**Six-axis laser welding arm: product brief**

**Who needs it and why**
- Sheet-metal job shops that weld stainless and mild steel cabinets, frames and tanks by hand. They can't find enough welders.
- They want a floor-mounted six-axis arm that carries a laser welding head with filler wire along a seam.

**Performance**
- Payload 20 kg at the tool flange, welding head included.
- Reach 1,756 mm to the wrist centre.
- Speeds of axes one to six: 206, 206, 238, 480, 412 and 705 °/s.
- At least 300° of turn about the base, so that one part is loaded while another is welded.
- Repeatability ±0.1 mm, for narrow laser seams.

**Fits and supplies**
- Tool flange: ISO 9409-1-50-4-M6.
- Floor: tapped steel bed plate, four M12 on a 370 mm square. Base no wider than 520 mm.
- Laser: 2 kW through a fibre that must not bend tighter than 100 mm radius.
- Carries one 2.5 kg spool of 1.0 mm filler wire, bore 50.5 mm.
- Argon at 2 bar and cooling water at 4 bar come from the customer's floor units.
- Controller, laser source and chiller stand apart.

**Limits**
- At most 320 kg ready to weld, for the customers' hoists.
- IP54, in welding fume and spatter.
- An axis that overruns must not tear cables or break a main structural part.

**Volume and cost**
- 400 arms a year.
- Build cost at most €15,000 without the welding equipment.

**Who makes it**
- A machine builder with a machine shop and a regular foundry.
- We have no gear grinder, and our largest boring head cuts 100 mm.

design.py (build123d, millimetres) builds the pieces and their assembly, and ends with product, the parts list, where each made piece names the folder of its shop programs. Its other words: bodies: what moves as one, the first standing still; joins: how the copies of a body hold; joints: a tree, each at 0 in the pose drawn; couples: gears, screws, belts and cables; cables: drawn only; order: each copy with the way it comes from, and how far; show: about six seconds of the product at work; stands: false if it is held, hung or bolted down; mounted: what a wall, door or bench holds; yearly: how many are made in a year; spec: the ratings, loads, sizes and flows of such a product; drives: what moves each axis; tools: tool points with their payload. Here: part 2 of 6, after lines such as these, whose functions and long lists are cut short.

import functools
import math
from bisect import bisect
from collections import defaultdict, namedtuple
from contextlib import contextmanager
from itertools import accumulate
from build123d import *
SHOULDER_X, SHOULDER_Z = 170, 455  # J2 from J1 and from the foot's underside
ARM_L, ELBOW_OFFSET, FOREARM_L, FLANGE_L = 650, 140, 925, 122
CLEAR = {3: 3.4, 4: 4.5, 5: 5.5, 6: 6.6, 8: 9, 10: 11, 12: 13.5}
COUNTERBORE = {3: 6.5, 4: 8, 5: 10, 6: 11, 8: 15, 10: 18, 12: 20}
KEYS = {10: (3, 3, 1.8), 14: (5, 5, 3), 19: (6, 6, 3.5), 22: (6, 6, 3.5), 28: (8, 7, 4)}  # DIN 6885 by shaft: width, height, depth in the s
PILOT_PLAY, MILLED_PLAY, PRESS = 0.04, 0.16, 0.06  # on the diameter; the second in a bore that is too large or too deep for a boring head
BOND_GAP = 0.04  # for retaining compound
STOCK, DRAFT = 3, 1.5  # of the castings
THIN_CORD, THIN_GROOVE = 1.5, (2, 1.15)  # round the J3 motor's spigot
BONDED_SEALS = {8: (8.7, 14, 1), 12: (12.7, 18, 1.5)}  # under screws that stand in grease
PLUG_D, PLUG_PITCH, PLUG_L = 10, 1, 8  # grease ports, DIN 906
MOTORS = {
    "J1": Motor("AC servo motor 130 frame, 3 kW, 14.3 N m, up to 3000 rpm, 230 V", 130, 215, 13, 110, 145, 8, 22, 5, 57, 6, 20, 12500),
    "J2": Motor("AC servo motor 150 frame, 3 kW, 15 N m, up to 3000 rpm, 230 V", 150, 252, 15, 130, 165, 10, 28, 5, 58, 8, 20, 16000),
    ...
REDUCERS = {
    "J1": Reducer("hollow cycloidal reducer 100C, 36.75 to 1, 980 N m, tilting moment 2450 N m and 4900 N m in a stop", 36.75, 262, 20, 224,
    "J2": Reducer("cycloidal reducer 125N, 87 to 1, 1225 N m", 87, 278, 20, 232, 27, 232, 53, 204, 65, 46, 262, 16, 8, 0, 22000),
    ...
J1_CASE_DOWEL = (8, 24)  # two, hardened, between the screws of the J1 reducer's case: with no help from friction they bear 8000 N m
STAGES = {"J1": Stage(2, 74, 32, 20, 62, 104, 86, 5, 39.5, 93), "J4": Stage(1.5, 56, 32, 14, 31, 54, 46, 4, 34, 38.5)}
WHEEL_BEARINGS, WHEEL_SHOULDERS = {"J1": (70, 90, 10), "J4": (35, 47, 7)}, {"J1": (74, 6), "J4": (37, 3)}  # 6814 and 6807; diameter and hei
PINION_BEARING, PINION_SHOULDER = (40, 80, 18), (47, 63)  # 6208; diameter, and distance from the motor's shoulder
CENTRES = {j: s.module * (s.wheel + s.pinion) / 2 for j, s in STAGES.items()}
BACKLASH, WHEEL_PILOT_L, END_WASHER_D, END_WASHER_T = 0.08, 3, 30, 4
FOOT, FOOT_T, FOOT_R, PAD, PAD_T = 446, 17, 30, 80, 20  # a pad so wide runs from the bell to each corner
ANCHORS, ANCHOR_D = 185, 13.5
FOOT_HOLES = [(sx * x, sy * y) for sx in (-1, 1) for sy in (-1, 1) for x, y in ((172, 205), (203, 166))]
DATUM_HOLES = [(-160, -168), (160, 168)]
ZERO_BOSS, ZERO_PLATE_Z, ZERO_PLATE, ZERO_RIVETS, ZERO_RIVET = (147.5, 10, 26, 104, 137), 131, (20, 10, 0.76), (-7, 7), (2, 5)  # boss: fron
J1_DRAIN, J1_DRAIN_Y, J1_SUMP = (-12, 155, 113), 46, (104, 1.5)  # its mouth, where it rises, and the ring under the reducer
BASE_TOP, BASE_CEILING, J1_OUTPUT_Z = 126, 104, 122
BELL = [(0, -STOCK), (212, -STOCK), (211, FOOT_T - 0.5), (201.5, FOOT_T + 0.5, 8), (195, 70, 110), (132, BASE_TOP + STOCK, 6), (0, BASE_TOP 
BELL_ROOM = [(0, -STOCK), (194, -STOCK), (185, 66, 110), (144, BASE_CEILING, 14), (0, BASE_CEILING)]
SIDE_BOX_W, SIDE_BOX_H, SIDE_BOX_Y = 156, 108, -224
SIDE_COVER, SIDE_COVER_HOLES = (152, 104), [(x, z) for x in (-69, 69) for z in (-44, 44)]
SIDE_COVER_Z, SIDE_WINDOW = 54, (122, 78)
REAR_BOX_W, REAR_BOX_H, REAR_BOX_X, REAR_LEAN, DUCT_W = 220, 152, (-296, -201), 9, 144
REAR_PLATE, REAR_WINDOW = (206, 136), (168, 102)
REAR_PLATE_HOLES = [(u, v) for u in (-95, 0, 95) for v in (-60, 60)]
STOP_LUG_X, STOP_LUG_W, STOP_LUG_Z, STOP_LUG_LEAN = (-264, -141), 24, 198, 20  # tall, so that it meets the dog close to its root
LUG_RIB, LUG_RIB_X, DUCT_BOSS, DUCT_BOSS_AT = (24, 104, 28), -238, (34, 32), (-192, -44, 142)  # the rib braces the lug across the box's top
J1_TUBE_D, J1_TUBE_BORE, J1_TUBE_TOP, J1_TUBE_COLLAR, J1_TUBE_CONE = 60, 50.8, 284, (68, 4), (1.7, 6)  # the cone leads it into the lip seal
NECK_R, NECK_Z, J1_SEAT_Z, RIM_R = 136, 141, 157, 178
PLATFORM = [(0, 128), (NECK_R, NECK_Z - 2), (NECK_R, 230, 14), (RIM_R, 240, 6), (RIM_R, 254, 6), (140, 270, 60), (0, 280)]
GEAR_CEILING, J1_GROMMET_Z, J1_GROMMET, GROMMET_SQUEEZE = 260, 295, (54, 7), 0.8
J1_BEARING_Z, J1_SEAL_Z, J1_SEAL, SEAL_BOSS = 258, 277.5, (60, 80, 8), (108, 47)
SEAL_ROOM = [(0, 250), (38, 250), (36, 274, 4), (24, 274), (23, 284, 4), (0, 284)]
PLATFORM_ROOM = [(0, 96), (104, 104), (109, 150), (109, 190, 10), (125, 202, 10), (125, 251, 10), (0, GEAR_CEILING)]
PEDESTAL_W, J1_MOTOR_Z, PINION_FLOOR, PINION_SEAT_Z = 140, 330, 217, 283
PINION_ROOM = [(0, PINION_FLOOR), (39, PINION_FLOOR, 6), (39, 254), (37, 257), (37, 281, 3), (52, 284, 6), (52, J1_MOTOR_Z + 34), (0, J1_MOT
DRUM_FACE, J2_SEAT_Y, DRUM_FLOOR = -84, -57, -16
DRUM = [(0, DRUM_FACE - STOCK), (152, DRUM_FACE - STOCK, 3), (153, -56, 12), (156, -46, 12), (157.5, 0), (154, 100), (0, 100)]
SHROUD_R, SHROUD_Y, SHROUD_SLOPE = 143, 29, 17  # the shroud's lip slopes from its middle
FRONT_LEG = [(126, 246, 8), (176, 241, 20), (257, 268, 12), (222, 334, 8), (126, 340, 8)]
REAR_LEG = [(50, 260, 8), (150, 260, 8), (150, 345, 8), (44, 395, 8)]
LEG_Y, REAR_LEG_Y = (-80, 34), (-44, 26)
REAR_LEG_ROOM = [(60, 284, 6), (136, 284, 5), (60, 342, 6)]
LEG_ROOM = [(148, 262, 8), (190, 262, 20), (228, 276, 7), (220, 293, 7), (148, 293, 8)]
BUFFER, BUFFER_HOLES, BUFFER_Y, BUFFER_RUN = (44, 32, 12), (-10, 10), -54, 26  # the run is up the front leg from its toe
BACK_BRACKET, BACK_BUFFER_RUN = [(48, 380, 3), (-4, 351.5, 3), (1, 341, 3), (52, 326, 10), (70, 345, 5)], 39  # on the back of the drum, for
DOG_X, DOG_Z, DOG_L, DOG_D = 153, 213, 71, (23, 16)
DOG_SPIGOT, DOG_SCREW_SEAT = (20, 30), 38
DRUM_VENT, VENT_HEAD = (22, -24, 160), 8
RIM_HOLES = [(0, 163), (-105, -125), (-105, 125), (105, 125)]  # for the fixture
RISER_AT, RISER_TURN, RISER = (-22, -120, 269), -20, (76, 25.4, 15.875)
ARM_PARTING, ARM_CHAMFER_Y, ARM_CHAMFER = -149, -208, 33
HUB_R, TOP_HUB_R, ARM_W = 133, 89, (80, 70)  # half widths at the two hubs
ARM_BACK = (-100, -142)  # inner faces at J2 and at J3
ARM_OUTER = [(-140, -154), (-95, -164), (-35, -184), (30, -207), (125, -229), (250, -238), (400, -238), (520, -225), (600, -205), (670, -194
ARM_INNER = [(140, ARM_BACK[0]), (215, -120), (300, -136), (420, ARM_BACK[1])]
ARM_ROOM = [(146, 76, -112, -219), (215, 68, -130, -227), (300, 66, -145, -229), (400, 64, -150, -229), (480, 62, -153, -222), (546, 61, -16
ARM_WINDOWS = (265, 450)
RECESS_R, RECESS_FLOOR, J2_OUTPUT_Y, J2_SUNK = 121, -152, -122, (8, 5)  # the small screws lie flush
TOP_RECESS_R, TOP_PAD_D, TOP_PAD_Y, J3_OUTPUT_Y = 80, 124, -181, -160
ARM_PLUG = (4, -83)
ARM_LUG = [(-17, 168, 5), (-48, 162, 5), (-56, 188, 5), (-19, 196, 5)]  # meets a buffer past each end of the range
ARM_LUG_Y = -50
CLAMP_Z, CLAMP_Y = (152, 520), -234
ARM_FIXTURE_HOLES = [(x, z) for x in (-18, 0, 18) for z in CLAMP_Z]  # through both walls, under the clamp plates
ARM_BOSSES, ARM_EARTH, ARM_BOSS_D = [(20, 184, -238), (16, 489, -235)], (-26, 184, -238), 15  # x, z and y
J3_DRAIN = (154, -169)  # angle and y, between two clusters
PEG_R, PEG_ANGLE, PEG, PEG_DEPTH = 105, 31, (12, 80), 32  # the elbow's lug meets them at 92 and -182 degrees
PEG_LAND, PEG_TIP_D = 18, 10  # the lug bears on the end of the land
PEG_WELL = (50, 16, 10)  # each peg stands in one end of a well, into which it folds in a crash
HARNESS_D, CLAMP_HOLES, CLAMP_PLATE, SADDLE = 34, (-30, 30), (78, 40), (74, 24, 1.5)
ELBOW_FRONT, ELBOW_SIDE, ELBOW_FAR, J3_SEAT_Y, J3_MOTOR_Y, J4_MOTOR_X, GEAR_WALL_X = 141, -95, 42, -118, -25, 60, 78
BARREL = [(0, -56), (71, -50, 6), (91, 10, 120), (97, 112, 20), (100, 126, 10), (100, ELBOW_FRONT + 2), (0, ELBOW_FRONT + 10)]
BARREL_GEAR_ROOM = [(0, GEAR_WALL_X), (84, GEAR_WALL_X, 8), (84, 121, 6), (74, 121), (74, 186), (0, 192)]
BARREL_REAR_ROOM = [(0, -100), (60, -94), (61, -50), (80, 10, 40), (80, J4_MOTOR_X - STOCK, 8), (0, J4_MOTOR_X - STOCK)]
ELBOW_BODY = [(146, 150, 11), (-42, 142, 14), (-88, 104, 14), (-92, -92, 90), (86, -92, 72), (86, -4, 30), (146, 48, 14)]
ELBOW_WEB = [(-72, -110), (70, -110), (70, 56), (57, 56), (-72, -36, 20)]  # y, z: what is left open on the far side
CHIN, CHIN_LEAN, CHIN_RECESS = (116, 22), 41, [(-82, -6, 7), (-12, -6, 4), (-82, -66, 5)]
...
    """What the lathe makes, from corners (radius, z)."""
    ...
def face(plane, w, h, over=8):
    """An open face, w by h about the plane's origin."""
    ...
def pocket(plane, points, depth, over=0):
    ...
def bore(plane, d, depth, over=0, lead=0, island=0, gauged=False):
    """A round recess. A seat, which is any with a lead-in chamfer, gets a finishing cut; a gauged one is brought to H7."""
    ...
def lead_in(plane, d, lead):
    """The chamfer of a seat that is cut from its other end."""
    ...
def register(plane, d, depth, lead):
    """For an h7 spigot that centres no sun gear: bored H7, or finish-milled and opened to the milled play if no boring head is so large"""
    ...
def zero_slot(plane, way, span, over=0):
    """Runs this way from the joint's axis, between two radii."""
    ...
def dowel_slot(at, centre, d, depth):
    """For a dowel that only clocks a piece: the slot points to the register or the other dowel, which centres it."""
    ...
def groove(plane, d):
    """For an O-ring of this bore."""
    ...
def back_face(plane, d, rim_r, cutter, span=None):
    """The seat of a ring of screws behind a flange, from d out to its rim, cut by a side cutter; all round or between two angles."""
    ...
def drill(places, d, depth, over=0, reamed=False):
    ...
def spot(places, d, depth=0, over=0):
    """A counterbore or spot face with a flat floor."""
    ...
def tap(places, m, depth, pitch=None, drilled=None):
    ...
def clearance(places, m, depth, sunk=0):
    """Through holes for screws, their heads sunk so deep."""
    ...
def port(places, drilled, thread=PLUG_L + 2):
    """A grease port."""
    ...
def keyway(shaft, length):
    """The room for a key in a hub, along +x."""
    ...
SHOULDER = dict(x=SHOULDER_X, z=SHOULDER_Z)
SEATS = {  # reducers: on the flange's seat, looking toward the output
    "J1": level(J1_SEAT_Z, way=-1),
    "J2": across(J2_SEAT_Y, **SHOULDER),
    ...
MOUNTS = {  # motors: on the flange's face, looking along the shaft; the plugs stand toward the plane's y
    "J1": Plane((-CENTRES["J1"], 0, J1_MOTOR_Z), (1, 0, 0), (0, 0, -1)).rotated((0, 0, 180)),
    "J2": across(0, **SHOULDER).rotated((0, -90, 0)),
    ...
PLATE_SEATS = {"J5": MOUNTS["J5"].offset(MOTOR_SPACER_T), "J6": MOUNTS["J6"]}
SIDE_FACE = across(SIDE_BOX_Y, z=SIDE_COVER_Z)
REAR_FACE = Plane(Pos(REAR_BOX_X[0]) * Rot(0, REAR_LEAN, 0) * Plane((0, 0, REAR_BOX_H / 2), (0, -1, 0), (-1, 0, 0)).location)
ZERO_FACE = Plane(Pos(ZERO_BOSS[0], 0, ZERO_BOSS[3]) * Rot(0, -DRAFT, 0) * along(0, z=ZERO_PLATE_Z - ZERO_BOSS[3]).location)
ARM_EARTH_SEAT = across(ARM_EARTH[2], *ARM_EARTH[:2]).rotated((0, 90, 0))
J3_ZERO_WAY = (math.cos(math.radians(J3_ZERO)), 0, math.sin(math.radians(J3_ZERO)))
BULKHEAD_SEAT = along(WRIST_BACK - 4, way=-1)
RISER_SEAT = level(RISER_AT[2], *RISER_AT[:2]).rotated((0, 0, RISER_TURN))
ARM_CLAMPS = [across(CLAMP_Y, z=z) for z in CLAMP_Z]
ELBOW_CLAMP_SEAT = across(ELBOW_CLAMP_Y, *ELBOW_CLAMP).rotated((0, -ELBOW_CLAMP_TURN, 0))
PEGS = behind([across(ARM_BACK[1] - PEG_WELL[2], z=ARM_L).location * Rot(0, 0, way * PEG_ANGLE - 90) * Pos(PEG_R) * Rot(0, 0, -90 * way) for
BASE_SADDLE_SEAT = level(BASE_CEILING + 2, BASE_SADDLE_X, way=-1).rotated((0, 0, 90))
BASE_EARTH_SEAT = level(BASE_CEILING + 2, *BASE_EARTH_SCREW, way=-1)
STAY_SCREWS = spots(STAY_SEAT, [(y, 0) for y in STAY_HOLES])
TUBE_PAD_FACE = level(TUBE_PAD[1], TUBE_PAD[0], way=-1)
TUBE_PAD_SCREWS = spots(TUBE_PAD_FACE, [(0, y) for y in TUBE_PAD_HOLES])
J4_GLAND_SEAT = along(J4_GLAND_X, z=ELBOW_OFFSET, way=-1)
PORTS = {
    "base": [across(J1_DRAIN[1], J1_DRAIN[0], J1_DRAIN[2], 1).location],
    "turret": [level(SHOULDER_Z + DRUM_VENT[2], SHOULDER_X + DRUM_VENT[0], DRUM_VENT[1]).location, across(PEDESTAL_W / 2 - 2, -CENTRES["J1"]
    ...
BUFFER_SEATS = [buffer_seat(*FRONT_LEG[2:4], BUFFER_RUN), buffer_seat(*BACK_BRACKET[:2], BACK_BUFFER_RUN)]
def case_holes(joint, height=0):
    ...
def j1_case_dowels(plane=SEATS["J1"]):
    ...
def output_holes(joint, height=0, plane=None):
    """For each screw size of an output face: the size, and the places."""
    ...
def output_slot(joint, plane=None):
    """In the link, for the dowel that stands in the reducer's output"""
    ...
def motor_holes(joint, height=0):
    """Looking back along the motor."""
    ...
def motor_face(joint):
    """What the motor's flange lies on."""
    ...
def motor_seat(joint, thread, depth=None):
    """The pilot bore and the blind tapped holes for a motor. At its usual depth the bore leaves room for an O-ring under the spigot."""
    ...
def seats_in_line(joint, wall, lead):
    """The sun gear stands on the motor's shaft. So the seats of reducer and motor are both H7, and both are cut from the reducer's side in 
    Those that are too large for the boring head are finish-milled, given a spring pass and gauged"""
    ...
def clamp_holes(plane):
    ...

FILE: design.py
# ================================================================ castings
# Each one has its body as moulded, with stock on the faces that are machined, and the rooms that cores leave in it.
@functools.cache
def base_casting():
    floor, (back, front) = level(-STOCK), REAR_BOX_X
    roof = Plane((front, 0, 136), z_dir=(0.3, 0, 1))
    with BuildPart() as body:
        add(turned(BELL))
        add(prism(floor, oblong(SIDE_BOX_W + 4, 128, 4, (0, SIDE_BOX_Y + 59.5)), SIDE_BOX_H + STOCK, 1, 1.5))
        blend(body, 3, lambda p: p.Z > 0)
        add(prism(floor, oblong(FOOT, FOOT, FOOT_R), FOOT_T + STOCK, 2, 2))
        pad = lambda shape: prism(level(FOOT_T - 1), shape, PAD_T - FOOT_T + 1, 20)
        add([pad(oblong(2 * FOOT, PAD)).rotate(Axis.Z, a) & pad(oblong(FOOT - 6, FOOT - 6, FOOT_R - 3)) for a in (-45, 45)])
        rear = prism(floor, oblong(front - back + 12, REAR_BOX_W + 4, 8, ((front + back) / 2 - 4, 0)), REAR_BOX_H + STOCK, 1, 4)
        add(rear.split(REAR_FACE.offset(STOCK), Keep.BOTTOM))
        duct = prism(floor, oblong(110, DUCT_W, 6, (front + 45, 0)), 140, 1)
        add(duct.split(roof, Keep.BOTTOM))
        lug = prism(level(110), oblong(STOP_LUG_X[1] - STOP_LUG_X[0] + 20, STOP_LUG_W + 2, 6, (sum(STOP_LUG_X) / 2 - 10, 0)), STOP_LUG_Z - 110, DRAFT, 3)
        add(lug.split(along(STOP_LUG_X[0], z=REAR_BOX_H, way=-1).rotated((0, STOP_LUG_LEAN, 0)), Keep.BOTTOM).split(REAR_FACE.offset(-2), Keep.BOTTOM))
        add(prism(level(REAR_BOX_H - 1), oblong(*LUG_RIB[:2], 6, (LUG_RIB_X, 0)), LUG_RIB[2], 8, 1.5))
        add(prism(level(DUCT_BOSS_AT[2] - 20), oblong(*DUCT_BOSS, 4, DUCT_BOSS_AT[:2]), 20, DRAFT, 2))
        x, depth, width, foot, top = ZERO_BOSS
        add(prism(level(foot), oblong(depth, width, 2, (x - depth / 2, 0)), top - foot, DRAFT))
        add(prism(level(J1_DRAIN[2] - 17), oblong(26, 30, 5, (J1_DRAIN[0], J1_DRAIN[1] - 15)), 28, DRAFT, 2))
    with BuildPart() as rooms:
        add(turned(BELL_ROOM))
        add(rod(Plane.XY, J1_TUBE_D - 8, 0, BASE_TOP + 20))
        add(prism(SIDE_FACE.offset(-92), oblong(*SIDE_WINDOW, 10, (0, 3)), 110))
        add(prism(REAR_FACE.offset(-68), oblong(REAR_WINDOW[0] + 28, REAR_WINDOW[1] + 12, 12, (0, 9)), 56))
        add(prism(REAR_FACE.offset(-20), oblong(*REAR_WINDOW, 15), 40))
        add(prism(along(front - 30), oblong(DUCT_W - 24, 120, 12, (0, 76)), 92).split(roof.offset(-12), Keep.BOTTOM))
    return body.part, rooms.part


def make_base():
    body, rooms = base_casting()
    with BuildPart() as base, machining():
        add(body)
        add(rooms, mode=Mode.SUBTRACT)
        drill(spots(level(PAD_T), FOOT_HOLES + DATUM_HOLES), 9, PAD_T + STOCK + 1)  # for dowels, and for the fixture
        # underside
        face(level(0, (REAR_BOX_X[0] + FOOT / 2) / 2, way=-1), 545, FOOT + 24)
        for m, places in output_holes("J1", J1_OUTPUT_Z - BASE_CEILING - 1):
            spot(places, 24, over=3)
            clearance(places, m, BASE_TOP + STOCK - BASE_CEILING)
        pocket(BASE_SADDLE_SEAT, oblong(SADDLE[0] + 8, SADDLE[1] + 8, 10), 0, over=3)
        tap(clamp_holes(BASE_SADDLE_SEAT), 5, 11)
        pocket(BASE_EARTH_SEAT, oblong(40, 22, 10, (-6, 0)), 0, over=3)
        tap([BASE_EARTH_SEAT.location], 6, 11)
        # top: pilot for the J1 reducer's carrier, seat of the cable tube, anchors
        bore(level(BASE_TOP), 2 * NECK_R, 0, over=4)
        register(level(BASE_TOP), REDUCERS["J1"].out_d, BASE_TOP - J1_OUTPUT_Z, 0.8)
        output_slot("J1")
        zero_slot(level(BASE_TOP), (0, 1, 0), (122, 146), over=4)
        groove(level(J1_OUTPUT_Z), 110)
        bore(level(J1_OUTPUT_Z), *J1_SUMP)
        drill([level(J1_OUTPUT_Z - J1_SUMP[1], J1_DRAIN[0], J1_DRAIN_Y).location], 7, J1_OUTPUT_Z - J1_SUMP[1] - J1_DRAIN[2])
        port(PORTS["base"], J1_DRAIN[1] - J1_DRAIN_Y)
        drill(spots(ZERO_FACE, [(u, 0) for u in ZERO_RIVETS]), ZERO_RIVET[0], ZERO_RIVET[1])
        bore(level(J1_OUTPUT_Z), J1_TUBE_COLLAR[0] + 1, J1_TUBE_COLLAR[1])
        bore(level(J1_OUTPUT_Z - J1_TUBE_COLLAR[1]), J1_TUBE_D, 16, lead=0.8)
        anchors = spots(level(PAD_T), oblong(2 * ANCHORS, 2 * ANCHORS))
        drill(anchors, ANCHOR_D, PAD_T + STOCK + 1)
        spot(anchors, 26, 1)
        # side box and connector box
        face(SIDE_FACE, SIDE_BOX_W + 10, SIDE_BOX_H + 10)
        tap(spots(SIDE_FACE, SIDE_COVER_HOLES), 5, 11)
        face(REAR_FACE, REAR_BOX_W + 10, REAR_BOX_H + 16)
        tap(spots(REAR_FACE, REAR_PLATE_HOLES), 5, 11)
    return base.part


@functools.cache
def turret_casting():
    drum, pinion = across(0, **SHOULDER, way=1), level(0, -CENTRES["J1"])
    with BuildPart() as body:
        lip = Plane((SHOULDER_X, SHROUD_Y, SHOULDER_Z), z_dir=(0, *polar(1, SHROUD_SLOPE)))
        add(turned(DRUM, drum).split(lip, Keep.BOTTOM))
        fillet(body.faces().filter_by(lip).edges(), 5)
        add(drafted(FRONT_LEG, *LEG_Y, edge=5))
        blend(body, 10)
        add(turned(PLATFORM))
        blend(body, 10, lambda p: p.X > 100)
        add(drafted(oblong(PEDESTAL_W, 92, 8, (-CENTRES["J1"], J1_MOTOR_Z - 41)), -PEDESTAL_W / 2, PEDESTAL_W / 2, edge=5))
        blend(body, 8)
        add(drafted(REAR_LEG, *REAR_LEG_Y, edge=5))
        add(prism(across(0), BACK_BRACKET, -LEG_Y[0], DRAFT))
        add(drafted(oblong(SEAL_BOSS[0], 30, 6, (0, J1_GROMMET_Z - 14.5)), -SEAL_BOSS[1], SEAL_BOSS[1], edge=5))
        add(turned([(0, PINION_FLOOR - 14), (47, PINION_FLOOR - 9, 10), (51, 246), (0, 246)], pinion))  # bulge round the J1 pinion
        add(drafted(oblong(44, 40, 5, (DOG_X - 4, DOG_Z + 17)), -22, 22, edge=3))
        add(prism(across(DRUM_VENT[1] + 10), oblong(24, 24, 3, (SHOULDER_X + DRUM_VENT[0], SHOULDER_Z + DRUM_VENT[2] - 10)), 38, DRAFT, 2))
        r = REDUCERS["J2"]
        seat, floor = J2_SEAT_Y - STOCK, DRUM_FLOOR
        add(turned([(0, -90), (r.od / 2 - 2, -90), (r.od / 2 - 3, seat, 3), (r.body / 2 - 2, seat, 3), (r.body / 2 - 4, floor, 5), (62, floor), (61, 0), (62, STOCK), (SHROUD_R, STOCK, 8), (SHROUD_R + 3, 110), (0, 110)], drum), mode=Mode.SUBTRACT)
        add([at * turned([(0, 0), (13, 0), (11.5, 14, 2), (0, 14)]) for at in ring(MOUNTS["J2"].offset(-floor - 1), MOTORS["J2"].pcd, 4, 45)])  # keep the motor's threads out of the grease
    with BuildPart() as rooms:
        add(turned(PLATFORM_ROOM))
        add(turned(SEAL_ROOM))
        add(turned(PINION_ROOM, pinion))
        add(prism(across(LEG_Y[1] + 10), LEG_ROOM, LEG_Y[1] - LEG_Y[0] - 10, edge=6))
        add(prism(across(REAR_LEG_Y[1] + 10), REAR_LEG_ROOM, REAR_LEG_Y[1] - REAR_LEG_Y[0] - 2, edge=4))
    return body.part, rooms.part


def make_turret():
    body, rooms = turret_casting()
    with BuildPart() as turret, machining():
        add(body)
        add(rooms, mode=Mode.SUBTRACT)
        # underside: the J1 reducer's case, its wheel's bearing, the seal on the cable tube, the stop dog
        r, under = REDUCERS["J1"], level(NECK_Z, way=-1)
        bore(under, 2 * NECK_R + 4, 0, over=14, island=200)
        bore(under, r.od + 1, J1_SEAT_Z - NECK_Z)
        register(SEATS["J1"], r.body, r.depth + 6, 1)
        zero_slot(under, (0, 1, 0), (126, 142))
        groove(SEATS["J1"], 228)
        tap(case_holes("J1"), r.screw, 24)
        for at in j1_case_dowels():  # the register centres the case, the dowels only take its torque
            dowel_slot(at, SEATS["J1"].origin, J1_CASE_DOWEL[0], J1_CASE_DOWEL[1] / 2 + 1)
        ceiling, (_, od, width) = level(J1_BEARING_Z, way=-1), WHEEL_BEARINGS["J1"]
        bore(ceiling, od + 14, 0, over=5)
        bore(ceiling, od, width + 0.3, lead=0.8)
        bore(ceiling.offset(-width - 0.3), J1_SEAL[1], J1_SEAL_Z - J1_BEARING_Z - width - 0.3, lead=0.8)
        bore(level(J1_SEAL_Z, way=-1), J1_TUBE_D + 4, J1_GROMMET_Z - J1_GROMMET[1] - J1_SEAL_Z)
        bore(level(J1_GROMMET_Z - J1_GROMMET[1], way=-1), J1_GROMMET[0], J1_GROMMET[1] + 2)
        dog = level(DOG_Z, DOG_X, way=-1)
        bore(dog, DOG_D[0] + 5, 0, over=5)
        bore(dog, DOG_SPIGOT[0], DOG_SPIGOT[1] + 0.5, lead=0.7)
        tap([dog.offset(-DOG_SPIGOT[1] - 0.5).location], 6, 14)
        rim = spots(level(240, way=-1), [(x, -y) for x, y in RIM_HOLES])
        spot(rim, 15, over=10)
        drill(rim, 9, 28)
        # drum: the J2 reducer's case, and its motor's pilot
        r, front = REDUCERS["J2"], across(DRUM_FACE, **SHOULDER)
        bore(front, 310, 0, over=4, island=260)
        bore(front, r.od + 2, J2_SEAT_Y - DRUM_FACE)
        seats_in_line("J2", -DRUM_FLOOR, 1)
        zero_slot(front, (-1, 0, 0), (134, 160))
        groove(SEATS["J2"], 238)
        tap(case_holes("J2"), r.screw, 24)
        # shroud: the J2 motor
        back = across(0, **SHOULDER, way=1)
        pocket(back, oblong(160, 160, 12), 0, over=5)
        lead_in(back, MOTORS["J2"].pilot, 0.8)
        tap(motor_holes("J2"), MOTORS["J2"].screw, 17.5)
        groove(back, 136)
        # pedestal: the J1 motor
        top = level(J1_MOTOR_Z, -CENTRES["J1"])
        face(top, PEDESTAL_W + 6, PEDESTAL_W + 6)
        motor_seat("J1", 20, 8)
        groove(top, 116)
        bore(level(PINION_SEAT_Z, -CENTRES["J1"]), PINION_BEARING[1], PINION_BEARING[2] + 4, over=3, lead=0.8)
        pocket(RISER_SEAT, oblong(RISER[0] + 6, RISER[1] + 6, 8), 0, over=12)
        tap(clamp_holes(RISER_SEAT), 5, 10)
        face(Plane(PORTS["turret"][0]), 32, 64, over=4)
        port(PORTS["turret"][:1], 54)
        for at in PORTS["turret"][1:]:
            spot([at], 16, over=4)
            port([at], 22, 14)
        for seat in BUFFER_SEATS:
            tap(spots(seat, [(u, 0) for u in BUFFER_HOLES]), 5, 11)
    return turret.part

@functools.cache
def lower_arm_casting():
    with BuildSketch() as plan:
        Circle(HUB_R)
        with Locations((0, ARM_L)):
            Circle(TOP_HUB_R)
        Polygon((-ARM_W[0], 0), (ARM_W[0], 0), (ARM_W[1], ARM_L), (-ARM_W[1], ARM_L), align=None)
        fillet([v for v in plan.vertices() if 50 < v.Y < ARM_L / 2], 260)
        fillet([v for v in plan.vertices() if ARM_L - 70 < v.Y < ARM_L - 20], 90)
    with BuildSketch(Plane.YZ.offset(-150)) as side:
        with BuildLine():
            outer = Spline([(y, z) for z, y in ARM_OUTER])
            inner = Spline([(y, z) for z, y in ARM_INNER], tangents=((0, 1), (0, 1)))
            Polyline(outer @ 0, (ARM_BACK[0], ARM_OUTER[0][0]), inner @ 0)
            Polyline(inner @ 1, (ARM_BACK[1], ARM_OUTER[-1][0]), outer @ 1)
        make_face()
    with BuildPart() as body:
        add(drafted(plan.face(), ARM_CHAMFER_Y, ARM_BACK[0] + 5, ARM_PARTING))
        add(prism(across(ARM_CHAMFER_Y), Face(plan.wire().offset_2d((ARM_CHAMFER_Y - ARM_PARTING) * math.tan(math.radians(DRAFT)))), 34, ARM_CHAMFER))
        fillet(body.edges().filter_by(across(ARM_CHAMFER_Y)).filter_by_position(Axis.Y, ARM_CHAMFER_Y - 1, ARM_CHAMFER_Y + 1), 20)
        extrude(side.sketch, 300, dir=(1, 0, 0), mode=Mode.INTERSECT)
        fillet(body.faces().filter_by(lambda f: f.center().Y < -190).sort_by(SortBy.AREA)[-1].edges(), 5)
        back = body.faces().filter_by(lambda f: f.normal_at().Y > 0.8).edges()
        fillet([e for e in back if back.count(e) == 1], 4)
        add(turned([(0, -RECESS_FLOOR), (RECESS_R, -RECESS_FLOOR, 6), (RECESS_R + 2, 240), (0, 240)], across(0)), mode=Mode.SUBTRACT)
        add(turned([(0, 98), (120, 98), (118, 114, 4), (99, 114), (98, -J2_OUTPUT_Y - STOCK), (0, -J2_OUTPUT_Y - STOCK)], across(0)), mode=Mode.SUBTRACT)  # round the reducer's nose
        add(turned([(0, 110), (11, 110), (9, 131, 3), (0, 131)], across(0, *ARM_PLUG)), mode=Mode.SUBTRACT)  # grease well
        pad, floor = -TOP_PAD_Y + 2, -TOP_PAD_Y - 3
        add(turned([(0, pad + 5), (13, pad + 5, 2), (14, pad), (TOP_PAD_D / 2 - 1, pad), (TOP_PAD_D / 2, floor), (TOP_RECESS_R, floor, 5), (TOP_RECESS_R + 3, 230), (0, 230)], across(0, z=ARM_L)), mode=Mode.SUBTRACT)
        add([prism(across(ARM_CHAMFER_Y - 8, z=z), oblong(CLAMP_PLATE[0] + 8, CLAMP_PLATE[1] + 6, 10), ARM_CHAMFER_Y - 6 - CLAMP_Y, 3) for z in CLAMP_Z])
        add(prism(across(-125), ARM_LUG, 125 + ARM_LUG_Y, DRAFT, 2).mirror(across(-125)))
        add([turned([(0, -14), (ARM_BOSS_D / 2 + 1, -14), (ARM_BOSS_D / 2, 1, 1), (0, 1)], across(y, x, z)) for x, z, y in (*ARM_BOSSES, ARM_EARTH)])
    with BuildPart() as rooms:
        corners = lambda w, back, front: [(-w, back, 8), (-w, ARM_CHAMFER_Y + 12, 8), (20 - w, front, 8), (w - 20, front, 8), (w, ARM_CHAMFER_Y + 12, 8), (w, back, 8)]
        add(Solid.make_loft([(level(z) * outline(corners(*row))).outer_wire() for z, *row in ARM_ROOM]))
        add([prism(across(-160, z=z, way=1), oblong(52, 90, 25), 70, 2) for z in ARM_WINDOWS])
    return body.part, rooms.part


def make_lower_arm():
    body, rooms = lower_arm_casting()
    with BuildPart() as arm, machining():
        add(body)
        add(rooms, mode=Mode.SUBTRACT)
        drill(spots(across(CLAMP_Y), ARM_FIXTURE_HOLES), 9, 32, over=3)
        drill(behind(spots(across(ARM_BACK[0]), ARM_FIXTURE_HOLES)), 9, 58)
        # inner side: pilots and screw holes for both reducers, seats of the J3 stop pegs
        register(across(-114, way=1), REDUCERS["J2"].out_d, -114 - J2_OUTPUT_Y, 1)
        output_slot("J2")
        zero_slot(across(ARM_BACK[0], way=1), (-1, 0, 0), (114, 140), over=1)
        groove(across(J2_OUTPUT_Y, way=1), 192)
        pocket(across(J2_OUTPUT_Y, ARM_PLUG[0], ARM_PLUG[1] / 2, 1), oblong(14, 14 - ARM_PLUG[1], 7), 3)  # leads the grease from its port to the reducer's bore
        top = across(ARM_BACK[1], z=ARM_L, way=1)
        bore(top, REDUCERS["J3"].nose_d + 4, 10)
        register(top.offset(-10), REDUCERS["J3"].out_d, ARM_BACK[1] - 10 - J3_OUTPUT_Y, 1)
        output_slot("J3")
        zero_slot(top, J3_ZERO_WAY, (76, 96), over=1)
        drill([across(J3_OUTPUT_Y, z=ARM_L, way=1).location], 10, J3_OUTPUT_Y - J3_DRAIN[1])
        port(PORTS["lower arm"][1:], TOP_HUB_R)
        groove(across(J3_OUTPUT_Y, z=ARM_L, way=1), 48)
        for joint, wall, over in (("J2", J2_OUTPUT_Y - RECESS_FLOOR, STOCK), ("J3", J3_OUTPUT_Y - TOP_PAD_Y, ARM_BACK[1] - J3_OUTPUT_Y)):
            for m, places in output_holes(joint):
                drill(behind(places), CLEAR[m], wall + STOCK + 1, over)
        length, width, depth = PEG_WELL
        for at in PEGS:
            pocket(Plane(at).offset(depth), oblong(length, width, width / 2, ((length - width) / 2, 0)), depth, over=1)
        drill(PEGS, PEG[0], PEG_DEPTH + 1, reamed=True)
        # outer side: the screws' seats, the grease port, the harness pads
        for (m, places), sunk in zip(output_holes("J2", J2_OUTPUT_Y - RECESS_FLOOR), J2_SUNK):
            spot(places, COUNTERBORE[m], sunk + BONDED_SEALS[m][2])
        drill(PORTS["lower arm"][:1], PLUG_D - PLUG_PITCH, 24)
        port(PORTS["lower arm"][:1], 13)
        bosses = [across(y, x, z).location for x, z, y in ARM_BOSSES]
        spot([*bosses[:1], ARM_EARTH_SEAT.location], ARM_BOSS_D + 2, over=2)
        spot(bosses[1:], ARM_BOSS_D + 2, over=2)
        for at in bosses:
            tap([at], 5, 8)
        tap([ARM_EARTH_SEAT.location], 6, 10.5)
        pad = across(TOP_PAD_Y, z=ARM_L)
        bore(pad, TOP_PAD_D + 2, 0, over=4, island=30)
        tap(ring(pad, 42, 6, 4), 4, 8)  # for a guard
        for seat in ARM_CLAMPS:
            pocket(seat, oblong(CLAMP_PLATE[0] + 12, CLAMP_PLATE[1] + 10, 10), 0, over=6)
            tap(clamp_holes(seat), 5, 24)
    return arm.part


@functools.cache
def elbow_casting():
    j4, lobe, j3 = along(0, z=ELBOW_OFFSET), along(0, CENTRES["J4"], ELBOW_OFFSET), across(0)
    chin = Plane(Pos(CHIN[0], 0, CHIN[1]) * Rot(0, CHIN_LEAN, 0) * along(0).location)
    with BuildPart() as body:
        add(drafted(ELBOW_BODY, ELBOW_SIDE, ELBOW_FAR, edge=8))
        add(prism(along(-110), ELBOW_WEB, 270), mode=Mode.SUBTRACT)
        blend(body, 5)
        add(prism(chin.offset(-11), CHIN_RECESS, 30), mode=Mode.SUBTRACT)
        add(turned([(0, -J3_MOTOR_Y - 2), (68, -J3_MOTOR_Y - 2, 3), (70, 50, 20), (84, 78), (0, 78)], j3))
        add(prism(across(ELBOW_SIDE - 1, way=1), [(x, -z, r) for x, z, r in ELBOW_PANEL], 36, 4, 4), mode=Mode.SUBTRACT)
        add(turned(BARREL, j4))
        add(turned([(0, 50), (57, 55, 4), (57, 126, 10), (0, 131)], lobe))  # round the J4 pinion
        add(prism(across(ELBOW_SIDE + 20), ELBOW_LUG, ELBOW_SIDE + 20 - ELBOW_LUG_Y, DRAFT, 2))
        blend(body, 4)
        add(turned([(0, 90), (ELBOW_RING_R - 3, 90), (ELBOW_RING_R - 4, -J3_SEAT_Y + STOCK), (0, -J3_SEAT_Y + STOCK)], j3))
        add(prism(across(ELBOW_LUG_Y - 1, way=1), [(72, -90, 3), (63, -76, 3), (76, -63, 3), (86, -70, 3)], ELBOW_LUG_HOLLOW + 1, 4), mode=Mode.SUBTRACT)
        add(prism(ELBOW_CLAMP_SEAT.offset(-58), oblong(CLAMP_PLATE[0] + 6, CLAMP_PLATE[1] - 4, 10), 60, DRAFT))
        add(drafted(oblong(54, 40, 5, (SPOOL_AT[0], ELBOW_OFFSET + SPOOL_PAD_Z - 17)), -38, 20, edge=2))
        r = REDUCERS["J3"]
        add(turned([(0, 1), (43, 1), (44, 74, 6), (r.body / 2 - 5, 78, 6), (r.body / 2 - 3, 125), (0, 125)], j3), mode=Mode.SUBTRACT)
    with BuildPart() as rooms:
        add(turned(BARREL_GEAR_ROOM, j4))
        add(turned([(0, -96), (58, -92), (58, J4_MOTOR_X - STOCK), (27, J4_MOTOR_X - STOCK), (27, GEAR_WALL_X + 1), (46, GEAR_WALL_X + 1, 6), (46, 118, 8), (0, 118)], lobe))
        add(turned([(0, GEAR_WALL_X - 1), (J4_BOSS_D / 2 + 1, GEAR_WALL_X - 1), (J4_BOSS_D / 2, J4_BEARING_X + 2, 2), (0, J4_BEARING_X + 2)], j4), mode=Mode.SUBTRACT)  # carries the wheel's bearing
        add(turned(BARREL_REAR_ROOM, j4))
        add(turned([(0, J4_GLAND_X - 2), (J4_GLAND_BOSS_D / 2, J4_GLAND_X - 2, 2), (J4_GLAND_BOSS_D / 2 + 1, J4_MOTOR_X), (0, J4_MOTOR_X)], j4), mode=Mode.SUBTRACT)  # carries the cable gland
        add(prism(across(J3_MOTOR_Y + 2, way=1), oblong(108, 108, 8), 100))
    return body.part, rooms.part


def make_elbow():
    body, rooms = elbow_casting()
    with BuildPart() as elbow, machining():
        add(body)
        add(rooms, mode=Mode.SUBTRACT)
        # J3 side: the reducer's case, its motor's pilot, the harness clamp and its cable hole
        r = REDUCERS["J3"]
        bore(SEATS["J3"], r.od + 3, 0, over=24, island=120)
        seats_in_line("J3", J3_MOTOR_WALL, 0.6)
        zero_slot(across(ELBOW_SIDE), J3_ZERO_WAY, (100, 124), over=1)
        groove(SEATS["J3"], 139)
        tap(case_holes("J3"), r.screw, 17)
        pocket(ELBOW_CLAMP_SEAT, oblong(CLAMP_PLATE[0] + 10, CLAMP_PLATE[1] + 6, 10), 0, over=4)
        tap(clamp_holes(ELBOW_CLAMP_SEAT), 5, 9)
        bore(across(-92, *ELBOW_CABLE_HOLE), ELBOW_CABLE_D, 54)
        # far side: the J3 motor
        far, m, (width, depth) = across(J3_MOTOR_Y, way=1), MOTORS["J3"], THIN_GROOVE
        pocket(far, oblong(104, 104, 10), 0, over=4)
        bore(far, m.pilot + 2 * width, depth)
        lead_in(far.offset(-depth), m.pilot, 0.3)
        tap(motor_holes("J3"), m.screw, 20)
        # front: the J4 ring, the wheel's bearing, the seal on the cable sleeve
        front = along(ELBOW_FRONT, z=ELBOW_OFFSET)
        face(front, 210, 210, over=12)
        bore(front, J4_SPIGOT[0], J4_SPIGOT[1] + 1, lead=1)
        groove(front, 160)
        pocket(along(ELBOW_FRONT), FRONT_RECESS, 4)
        tap(ring(front, J4_RING_PCD, 8, 22.5), 5, 14)
        first, second = ring(front, J4_RING_PCD, J4_RING_DOWELS)
        drill([first], 5, 8, reamed=True)
        dowel_slot(second, first.position, 5, 8)
        wall = along(J4_BEARING_X, z=ELBOW_OFFSET)
        bore(wall, J4_BOSS_D + 4, 0, over=3)
        bore(wall, J4_SEAL[1], J4_BEARING_X - J4_SEAL_X, lead=0.8)
        bore(along(J4_SEAL_X, z=ELBOW_OFFSET), SLEEVE_D + 4, J4_SEAL_X - J4_GLAND_X - J4_GLAND_WALL)
        # rear: the cable gland, the J4 motor and the conduit's stay
        bore(J4_GLAND_SEAT, J4_GLAND_BOSS_D + 3, 0, over=3)
        tap([J4_GLAND_SEAT.location], J4_GLAND_THREAD[0], J4_GLAND_WALL + 3, J4_GLAND_THREAD[1])
        pocket(along(J4_MOTOR_X, CENTRES["J4"], ELBOW_OFFSET, -1), oblong(83, 83, 10), 0, over=5)
        motor_seat("J4", 11)
        bore(motor_face("J4"), 60, GEAR_WALL_X + 2 - J4_MOTOR_X)
        pocket(along(STAY_X, sum(STAY_HOLES) / 2 + 6, STAY_Z, -1), oblong(68, 32, 10), 0, over=4)
        tap(STAY_SCREWS, 6, 12)
        # top: the spool bracket
        top = level(ELBOW_OFFSET + SPOOL_PAD_Z)
        face(level(ELBOW_OFFSET + SPOOL_PAD_Z, SPOOL_AT[0], -9), 60, 64)
        tap(spots(top, SPOOL_FOOT_HOLES), 6, 14)
        # grease ports: two for J4, two for J3
        spot(PORTS["elbow"][1:], 15, over=6)
        for at, depth in zip(PORTS["elbow"], (28, 16, 28, 54)):
            port([at], depth, 13)
    return elbow.part


@functools.cache
def forearm_tube_casting():
    with BuildPart() as body:
        rear = [(0, TUBE_X - 9), (TUBE_FLANGE_R, TUBE_X - 2), (TUBE_FLANGE_R, TUBE_FLANGE_X + 1)]
        add(turned([*rear, *TUBE, (WRIST_FLANGE_R, TUBE_END + 2), (0, TUBE_END + 7)], along(0)))
        eye = prism(along(TUBE_X - 4), [(-28, 80), (28, 80), (0, TUBE_EYE + 32, 14)], 20)
        add(eye & drafted(oblong(18, 80, 3, ((TUBE_X + TUBE_FLANGE_X) / 2, TUBE_EYE)), -30, 30))
        for way, top in ((1, 92), (-1, 88)):  # four gussets
            add(drafted([(TUBE_FLANGE_X, way * 62, 2), (TUBE_FLANGE_X + 34, way * 62, 2), (TUBE_FLANGE_X, way * top, 2)], -5, 5, edge=1.2))
        gusset = prism(across(-60), oblong(40, 9, 2, (TUBE_FLANGE_X + 16, 0)), 28, DRAFT) & prism(level(-5), [(TUBE_FLANGE_X - 2, -62), (TUBE_FLANGE_X + 34, -62), (TUBE_FLANGE_X - 2, -88)], 10)
        add([gusset, gusset.mirror(Plane.XZ)])
        add(turned([(0, -18), (11, -18), (10, 1), (0, 2)], level(TUBE_BOSS[1], TUBE_BOSS[0])))
        add(drafted(oblong(18, 18, 2, (TUBE_PAD[0], TUBE_PAD[1] + 7.5)), -21, 21, edge=1.5))
    with BuildPart() as rooms:
        add(turned([(0, TUBE_X - 46), (56, TUBE_X - 40), *TUBE_ROOM[::-1], (39, 604, 10), (39, TUBE_END + 40), (0, TUBE_END + 44)], along(0)))
    return body.part, rooms.part


def make_forearm_tube():
    body, rooms = forearm_tube_casting()
    with BuildPart() as tube, machining():
        add(body)
        add(rooms, mode=Mode.SUBTRACT)
        rear, front = along(TUBE_X, way=-1), along(TUBE_END)
        face(rear, 250, 250, over=12)
        bore(rear, TUBE_PILOT, 6, lead=0.8)
        drill(ring(rear, TUBE_PCD, TUBE_ANGLES), CLEAR[5], 15)
        drill(behind(ring(along(TUBE_X), TUBE_PCD, [TUBE_DOWEL])), 5, 15, reamed=True)
        drill(spots(rear, [(0, -TUBE_EYE)]), TUBE_EYE_D, 18)  # lifting eye
        face(front, 130, 130, over=10)
        bore(front, WRIST_PILOT, 14, lead=0.8)
        tap(ring(front, WRIST_PCD, 12, 15), 5, 13)
        drill(ring(front, WRIST_PCD, [WRIST_DOWEL]), 5, 8, reamed=True)
        for start in (22.5, 112.5, 202.5, 292.5):
            back_face(rear.offset(TUBE_X - TUBE_FLANGE_X), 152, TUBE_FLANGE_R, (50, 6), (start, start + 45))
        boss = [level(TUBE_BOSS[1], TUBE_BOSS[0]).location]
        spot(boss, 23, over=3)
        face(TUBE_PAD_FACE, 26, 50, over=3)
        tap(boss, 6, 8)
        tap(TUBE_PAD_SCREWS, 6, 20)
    return tube.part


@functools.cache
def wrist_body_casting():
    with BuildPart() as body:
        add(Solid.make_loft([section(*row) for row in NECK]))
        add(prism(across(0, way=1), grown(FAR_OUTLINE, 3), FAR_FACE + 2, 3.4))
        add(prism(across(0), grown(NEAR_OUTLINE, 2.1), 2 - NEAR_FACE, DRAFT))
        add(prism(across(J5_SEAT_Y + 2, way=1), FORK_GAP, 150), mode=Mode.SUBTRACT)
        blend(body, 5, lambda p: J5_SEAT_Y + 5 < p.Y < FAR_FACE + 1)
        add(prism(across(J5_SEAT_Y, -BELT_CENTRES["J5"], way=1), oblong(MOTOR_WINDOW[0] + 10, MOTOR_WINDOW[1] + 10, 15), J5_WINDOW_END + 6 - J5_SEAT_Y, edge=4))  # round the corners of the J5 motor's flange
        add(drafted(oblong(16, 12, 3, (WRIST_PAD[0], WRIST_PAD[1] + 6)), -28, 4, edge=1.5))
        flange = WRIST_BACK + WRIST_FLANGE_T
        add(turned([(0, WRIST_BACK - 10), (44, WRIST_BACK - 6), (WRIST_FLANGE_R, WRIST_BACK - 2), (WRIST_FLANGE_R, flange + 0.5), (49, flange + 1.5, 3), (44, flange + 10), (0, flange + 10)], along(0)))
        x, z, d = NECK_BOSS
        add(turned([(0, 0), (d / 2, 1, 2), (d / 2 + 0.5, 10), (0, 10)], level(z, x)))
        for shape, floor, stock in ((TRAY, BELT_FLOOR, 2), (MOTOR_TRAY, TRAY_Y, 2.5)):
            add(prism(across(NEAR_FACE - 3, way=1), grown(shape, -stock), 3 + floor - NEAR_FACE - 2, 3), mode=Mode.SUBTRACT)
    with BuildPart() as rooms:
        add(prism(across(-58, way=1), WRIST_ROOM, 96))
        add(Solid.make_loft([section(x, half - 6, max(near + 6, -56), far - 9, n) for x, half, near, far, n in NECK[1:7]]))
        add(turned([(0, WRIST_BACK - 44), (34, WRIST_BACK - 40), (35, -260), (0, -260)], along(0)))
        add(prism(across(-36, -BELT_CENTRES["J6"], way=1), oblong(MOTOR_WINDOW[0] - 1, MOTOR_WINDOW[1] - 1, 6), 113))
        add(prism(across(-50, -BELT_CENTRES["J5"]), oblong(MOTOR_WINDOW[0] - 4, MOTOR_WINDOW[1] - 4, 12), 60))
    return body.part, rooms.part


def make_wrist_body():
    body, rooms = wrist_body_casting()
    with BuildPart() as wrist, machining():
        add(body)
        add(rooms, mode=Mode.SUBTRACT)
        # near side: cover face, belt tray, window of the J5 motor
        near = across(NEAR_FACE)
        face(across(NEAR_FACE, -73), 276, 130)
        pocket(near, TRAY, BELT_FLOOR - NEAR_FACE)
        pocket(across(BELT_FLOOR), MOTOR_TRAY, TRAY_Y - BELT_FLOOR)
        pocket(PLATE_SEATS["J5"], oblong(*MOTOR_WINDOW, 10), J5_WINDOW_END - TRAY_Y)
        tap(spots(PLATE_SEATS["J5"], MOTOR_PLATE_SLOTS), 4, 12)
        tap(spots(near, NEAR_COVER_HOLES), 3, 8)
        # far side: the cheek's face, window of the J6 motor, seat of the J5 reducer
        far, r = across(FAR_FACE, way=1), REDUCERS["J5"]
        face(across(FAR_FACE, -158, way=1), 184, 124)
        pocket(MOUNTS["J6"], oblong(*MOTOR_WINDOW, 7), 13)
        bore(across(FAR_FACE, -BELT_CENTRES["J5"], way=1), 52, 12)  # room for the J5 encoder
        tap(spots(MOUNTS["J6"], MOTOR_PLATE_SLOTS), 4, 12)
        tap(spots(far, CHEEK_SCREWS), 5, 13)
        drill(spots(far, CHEEK_DOWELS), 5, 8, reamed=True)
        bore(SEATS["J5"], 128, 0, over=4)
        bore(SEATS["J5"], r.body, J5_SEAT_Y - BELT_FLOOR + 1, lead=0.8)
        tap(case_holes("J5"), r.screw, 12)
        zero_slot(SEATS["J5"], (0, 0, -1), (53, 68))
        # flange to the tube
        rear = along(WRIST_BACK, way=-1)
        face(rear.offset(4), 130, 130)
        bore(rear, 2 * WRIST_FLANGE_R + 4, 0, over=5, island=WRIST_PILOT - PILOT_PLAY)
        tap(ring(BULKHEAD_SEAT, BULKHEAD_PCD, 4), 3, 8)
        drill(ring(rear, WRIST_PCD, 12, 15), CLEAR[5], 12)
        drill(ring(rear, WRIST_PCD, [WRIST_DOWEL]), 5, 12, reamed=True)
        back_face(rear.offset(-WRIST_FLANGE_T), 99, WRIST_FLANGE_R, (50, 6))
    return wrist.part


@functools.cache
def tilt_housing_casting():
    j5 = across(0, way=1)
    with BuildPart() as body:
        add(turned(TILT_BARREL, j5))
        add(Solid.make_loft([Wire([Edge.make_ellipse(x, y, level(z))]) for z, x, y in TILT_THROAT]))
        blend(body, 2)
        add(turned(TILT_NOSE))
        (near, far), crown = TILT_CROWN_Y, [*TILT_CROWN, (0, TILT_TOP, 20), *[(-p[0], *p[1:]) for p in TILT_CROWN[::-1]]]
        box = prism(along(0), oblong(far - near, 150, at=((near + far) / 2, 0)), 70, DRAFT)
        add(prism(across(far + 1), crown, far - near + 2) & box.fuse(box.mirror(Plane.YZ)))
    with BuildPart() as rooms:
        add(turned(TILT_ROOM, j5))
        add(turned([(0, TILT_NOSE_Z - 38), (27, TILT_NOSE_Z - 35), (27, -20), (0, -20)]))
        add(turned([(0, -92), (50, -88), (53, -46, 3), (0, -46)], j5))
    return body.part, rooms.part


def make_tilt_housing():
    body, rooms = tilt_housing_casting()
    with BuildPart() as tilt, machining():
        add(body)
        add(rooms, mode=Mode.SUBTRACT)
        # near side: a skirt over the J5 reducer's screws, and its pilot
        skirt = across(TILT_SKIRT_Y)
        face(skirt, 124, 124, over=10)
        bore(skirt, 111, 9.5)
        register(skirt.offset(-9.5), REDUCERS["J5"].out_d, 2, 0.5)
        groove(across(J5_OUTPUT_Y), 66)
        output_slot("J5")
        zero_slot(skirt, (-1, 0, 0), (50, 66))
        for m, places in output_holes("J5"):
            clearance(behind(places), m, TILT_WALL_Y - J5_OUTPUT_Y + 2)
        # far side: the input cap, and the seat of the screws inside
        far = across(TILT_FAR, way=1)
        bore(far, 108, 0, over=8)
        bore(far, CAP_SPIGOT, 14, lead=0.8)
        bore(across(TILT_WALL_Y, way=1), 67, 0, over=3)
        tap(ring(far, CAP_PCD, 6, 0), 4, 9)
        # nose: the J6 ring
        nose, r = level(TILT_NOSE_Z, way=-1), REDUCERS["J6"]
        face(nose, 98, 98)
        bore(nose, J6_RING_SPIGOT, 12, lead=0.8)
        tap(ring(nose, r.pcd, r.screws, r.first), r.screw, 10)
        dowel_slot(*ring(nose, J6_RING_DOWEL_PCD, 1), nose.origin, J6_RING_DOWEL[0], J6_RING_DOWEL[1] / 2 + 1)
        port(PORTS["tilting housing"], 18, 16)
    return tilt.part


COVERS = {"near": (NEAR_OUTLINE, NEAR_COVER_HOLES), "far": (FAR_OUTLINE, FAR_COVER_HOLES)}


@functools.cache
def cover_casting(side):
    shape, height, (d, rise) = COVERS[side][0], COVER_H[side], COVER_DOME
    dome = lambda less: turned([(0, 0), (d / 2 - less, 0), (d / 2 - less - 3, rise + 2, 5), (0, rise + 2)], level(height - 2 - less, -BELT_CENTRES["J6"]))
    with BuildPart() as body:
        add(prism(level(-2), grown(shape, 0.1), height + 2, 3, {"near": 8, "far": 10}[side]))
        if side == "far":
            add(dome(0))
    with BuildPart() as rooms:
        add(prism(level(-2), grown(shape, -COVER_RIM), height + 2 - COVER_WALL, edge=3))
        if side == "far":
            add(dome(COVER_WALL))
    return body.part, rooms.part


def cover(side):
    body, rooms = cover_casting(side)
    with BuildPart() as lid, machining():
        add(body)
        add(rooms, mode=Mode.SUBTRACT)
        face(level(0, -85, way=-1), 320, 126)
        holes = spots(level(COVER_SEAT), COVERS[side][1])
        drill(holes, CLEAR[3], COVER_SEAT + 1)
        spot(holes, 6.5, over=COVER_H[side])
    return lid.part


def make_near_cover():
    return cover("near")


def make_far_cover():
    return cover("far")

# ================================================================ turned pieces and gears
def make_cable_tube():
    """On J1, pressed into the base."""
    (collar, t), r, bore_r = J1_TUBE_COLLAR, J1_TUBE_D / 2, J1_TUBE_BORE / 2
    top, press, free = J1_TUBE_TOP - J1_OUTPUT_Z + t, r + PRESS / 2, r - PILOT_PLAY / 2
    with BuildPart() as tube:
        blank([(bore_r, -14, -1.5), (press, -14, -1), (press, 0), (collar / 2, 0), (collar / 2, t - 0.5, -0.5), (free, t - 0.5),
               (free, top - J1_TUBE_CONE[1]), (free - J1_TUBE_CONE[0], top), (bore_r, top, -1.5)])
    return tube.part


def make_cable_sleeve():
    """On J4, pressed into the hub."""
    (collar, t), r, bore_r = SLEEVE_COLLAR, SLEEVE_D / 2, SLEEVE_BORE / 2
    end, seat, press, free = HUB_FLANGE_X - SLEEVE_X, HUB_FLANGE_X - J4_OUTPUT_X, r + PRESS / 2, r - PILOT_PLAY / 2
    with BuildPart() as sleeve:
        blank([(bore_r, -t, -1), (collar / 2, -t, -0.5), (collar / 2, 0), (press, 0), (press, seat), (free, seat + 1),
               (free, end - SLEEVE_CONE[1]), (free - SLEEVE_CONE[0], end), (bore_r, end, -0.5)])
    return sleeve.part


def wheel_holes(joint, plane):
    return ring(plane, STAGES[joint].pcd, 6)


def cut_teeth(module, teeth, low, high):
    CUTS.append(dict(kind="teeth", module=module, teeth=teeth, low=low, high=high))
    gaps = Face(Wire.make_circle(module * (teeth / 2 + 2)), [involute(module, teeth, 0.3).outer_wire()])
    add(prism(level(low - 0.5), gaps, high - low + 1), mode=Mode.SUBTRACT)


def wheel(joint):
    s, (journal, _, width), (shoulder, height) = STAGES[joint], WHEEL_BEARINGS[joint], WHEEL_SHOULDERS[joint]
    tip, pilot, seat = s.module * (s.wheel / 2 + 1), s.pilot / 2, s.width + height
    with BuildPart() as gear, machining():
        blank([(s.bore / 2, 0, -0.5), (pilot, 0), (pilot, -WHEEL_PILOT_L, -0.5), (pilot + 4, -WHEEL_PILOT_L, -0.5), (pilot + 4, 0), (tip, 0, -0.8), (tip, s.width, -0.8),
               (shoulder / 2, s.width), (shoulder / 2, seat), (journal / 2, seat), (journal / 2, seat + width, -0.5), (s.bore / 2, seat + width, -0.5)])
        clearance(wheel_holes(joint, level(s.width)), s.screw, s.width, sunk=s.screw + 0.5)
        cut_teeth(s.module, s.wheel, 0, s.width)
    return gear.part


def pinion(joint):
    s, shaft = STAGES[joint], MOTORS[joint].shaft
    tip, start = s.module * (s.pinion / 2 + 1), s.pinion_l - s.width - 1
    (journal, _, width), (shoulder, seat) = PINION_BEARING, PINION_SHOULDER
    neck = [(s.hub / 2, seat - width - 2), (journal / 2, seat - width - 1), (journal / 2, seat), (shoulder / 2, seat), (shoulder / 2, start)] if joint == "J1" else [(s.hub / 2, start)]
    with BuildPart() as gear:
        blank([(shaft / 2, 0, -0.5), (s.hub / 2, 0, -1), *neck, (tip, start, -0.8), (tip, s.pinion_l, -0.8), (shaft / 2, s.pinion_l, -0.5)])
        add(keyway(shaft, s.pinion_l), mode=Mode.SUBTRACT)
        cut_teeth(s.module, s.pinion, start, s.pinion_l)
    return gear.part


def make_j1_wheel():
    return wheel("J1")


def make_j1_pinion():
    return pinion("J1")


def make_j4_wheel():
    return wheel("J4")


def make_j4_pinion():
    return pinion("J4")


def make_end_washer():
    """Holds a pinion against its motor's shoulder."""
    with BuildPart() as washer:
        blank([(CLEAR[6] / 2, 0), (END_WASHER_D / 2, 0), (END_WASHER_D / 2, END_WASHER_T, -0.8), (CLEAR[6] / 2, END_WASHER_T)])
    return washer.part


def make_stop_dog():
    """Hangs from the turret and meets the base's lug at 172 degrees. Quenched and tempered: in a crash it bends, and is renewed."""
    spigot, (top, tip) = (DOG_SPIGOT[0] - MILLED_PLAY) / 2, DOG_D
    with BuildPart() as dog:
        blank([(CLEAR[6] / 2, -DOG_SPIGOT[1]), (spigot, -DOG_SPIGOT[1], -0.8), (spigot, 0, 1), (top / 2, 0), (top / 2, 12), (tip / 2, DOG_L, -0.8),
               (COUNTERBORE[6] / 2, DOG_L), (COUNTERBORE[6] / 2, DOG_SCREW_SEAT), (CLEAR[6] / 2, DOG_SCREW_SEAT)])
    return dog.part


def make_stop_peg():
    """Tough, not hard. It bears the drive's peak, 11.4 kN, yields from 12.7 kN and never gives more than 16 kN; the elbow's lug, as cast, breaks above 27 kN.
    An overrun at full speed and load, 292 J, folds it 65 degrees into its well; it is then renewed."""
    (d, length), r = PEG, (PEG[0] - BOND_GAP) / 2
    with BuildPart() as peg:
        blank([(0, 0), (r, 0, -0.8), (r, PEG_DEPTH + PEG_LAND), (PEG_TIP_D / 2, length, -0.5), (0, length)])
    return peg.part


def make_j4_ring():
    """Carries the J4 reducer on the elbow's front. Its dowel holes and its zero slot are cut in one set-up."""
    r, seat, front, spigot = REDUCERS["J4"], J4_SEAT_X - ELBOW_FRONT, J4_RING_X - ELBOW_FRONT, (J4_SPIGOT[0] - MILLED_PLAY) / 2
    with BuildPart() as housing, machining():
        blank([(r.body / 2, -J4_SPIGOT[1], -0.5), (spigot, -J4_SPIGOT[1], -1), (spigot, 0, 1.2), (J4_RING_R, 0, -1), (J4_RING_R, front, -1),
               (r.od / 2 + 1.5, front, -0.5), (r.od / 2 + 1.5, seat, 1.5), (r.body / 2, seat, -0.8)])
        clearance(ring(level(front), J4_RING_PCD, 8, 22.5), 5, front)
        tap(ring(level(front), J4_RING_PCD, 2), 6, 12)  # for jacking it off
        tap(ring(level(seat), r.pcd, r.screws, r.first), r.screw, 12)
        groove(level(seat), 119)
        drill(ring(level(front), J4_RING_PCD, J4_RING_DOWELS), 5, front + 1, reamed=True)
        zero_slot(level(front), polar(1, J4_ZERO), (82, 98))
    return housing.part


def make_j4_hub():
    """Between the J4 reducer's output and the forearm tube."""
    web, front, spigot, pilot = HUB_FLANGE_X - J4_OUTPUT_X, TUBE_X - J4_OUTPUT_X, (TUBE_PILOT - MILLED_PLAY) / 2, REDUCERS["J4"].out_d / 2
    with BuildPart() as hub, machining():
        blank([(SLEEVE_D / 2, 0, -0.5), (pilot, 0), (pilot, -2, -0.5), (HUB_NECK_R, -2, -0.5), (HUB_NECK_R, web), (TUBE_FLANGE_R, web, -1), (TUBE_FLANGE_R, front, -0.5),
               (spigot, front), (spigot, front + 5, -1), (HUB_ROOM_D / 2, front + 5, -1), (HUB_ROOM_D / 2, web), (SLEEVE_D / 2, web, -0.8)])
        for m, places in output_holes("J4", plane=level(web)):
            clearance(places, m, web)
        tap(ring(level(front), TUBE_PCD, TUBE_ANGLES), 5, 17)
        drill(ring(level(front), TUBE_PCD, [TUBE_DOWEL]), 5, 8, reamed=True)
        groove(level(0, way=-1), 52)
        output_slot("J4", Plane.XY)
        zero_slot(level(web, way=-1), polar(1, J4_ZERO), (78, 96))
        angle, height, r = J4_DRAIN
        port(PORTS["hub"], 13)
        drill(PORTS["hub"], 5, HUB_NECK_R - r)
        drill([level(0, *polar(r, angle), -1).location], 5, height)
    return hub.part


def bearing_bore(mouth):
    """For two 6900 bearings, between a wave washer or shim on the shoulder and a circlip; heights from the wrist's centre, from the mouth inward."""
    r, (groove_d, slot), shoulder = SHAFT_BEARING[1] / 2, CIRCLIP_GROOVE, SHAFT_BEARINGS[0] - WAVE_WASHER[3]
    return [(r, mouth, -0.5), (r, CIRCLIP_BACK), (groove_d / 2, CIRCLIP_BACK), (groove_d / 2, CIRCLIP_BACK - slot), (r, CIRCLIP_BACK - slot), (r, shoulder), (NOSE_BORE / 2, shoulder), (NOSE_BORE / 2, NOSE_END)]


def make_input_cap():
    """Closes the tilting housing, carries the cross shaft and is the trunnion on the far side."""
    seat, spigot, (journal, _, width) = TILT_FAR, (CAP_SPIGOT - PILOT_PLAY) / 2, TRUNNION_BEARING
    with BuildPart() as cap, machining():
        blank([(NOSE_D / 2, NOSE_END, -0.5), (NOSE_D / 2, seat - 6), (spigot, seat - 6, -0.8), (spigot, seat), (CAP_D / 2, seat), (CAP_D / 2, seat + CAP_T, -0.8), (journal / 2 + 1.5, seat + CAP_T),
               (journal / 2 + 1.5, TRUNNION_Y), (journal / 2, TRUNNION_Y), (journal / 2, TRUNNION_Y + width + 0.5, -0.8), *bearing_bore(TRUNNION_Y + width + 0.5)])
        clearance(ring(level(seat + CAP_T), CAP_PCD, 6), 4, CAP_T, sunk=4.2)
    return cap.part


def make_j6_ring():
    """Carries the J6 reducer and its input shaft."""
    r, back, seat, spigot = REDUCERS["J6"], -TILT_NOSE_Z, -J6_SEAT_Z, (J6_RING_SPIGOT - PILOT_PLAY) / 2
    floor = seat - r.depth - 0.5
    with BuildPart() as housing, machining():
        blank([(NOSE_D / 2, NOSE_END, -0.5), (NOSE_D / 2, back - 8), (spigot, back - 8, -0.8), (spigot, back), (J6_RING_D / 2, back, -0.5), (J6_RING_D / 2, seat, -0.5),
               (r.body / 2, seat, -0.8), (r.body / 2, floor), *bearing_bore(floor)])
        clearance(ring(level(seat), r.pcd, r.screws, r.first), r.screw, seat - back)
        drill(ring(level(seat), J6_RING_DOWEL_PCD, 1), J6_RING_DOWEL[0], seat - back + 1, reamed=True)
        zero_slot(level(seat), (-1, 0, 0), (37, 49))
    return housing.part


def make_bevel_shaft():
    """The cross shaft on J5 and the input shaft on J6; heights from the wrist's centre."""
    (d, _, width), (first, second), (start, end), (w, _, sunk) = SHAFT_BEARING, SHAFT_BEARINGS, SHAFT_SPAN, KEYS[10]
    track = SHAFT_SEAL[0] / 2
    with BuildPart() as shaft, machining():
        blank([(0, start), (d / 2, start, -0.5), (d / 2, first + width), (track, first + width), (track, second - 1.5), (track - 0.4, second), (d / 2, second), (d / 2, end, -0.5), (0, end)])
        for z in SHAFT_KEYS:
            pocket(along(d / 2, z=z), oblong(w, KEY_L, w / 2), sunk, over=0.5)
        tap([level(start, way=-1).location], 4, 8)
        tap([level(end).location], 4, 8)
    return shaft.part


def iso_holes(plane):
    return ring(plane, ISO_PCD, 4, 45)
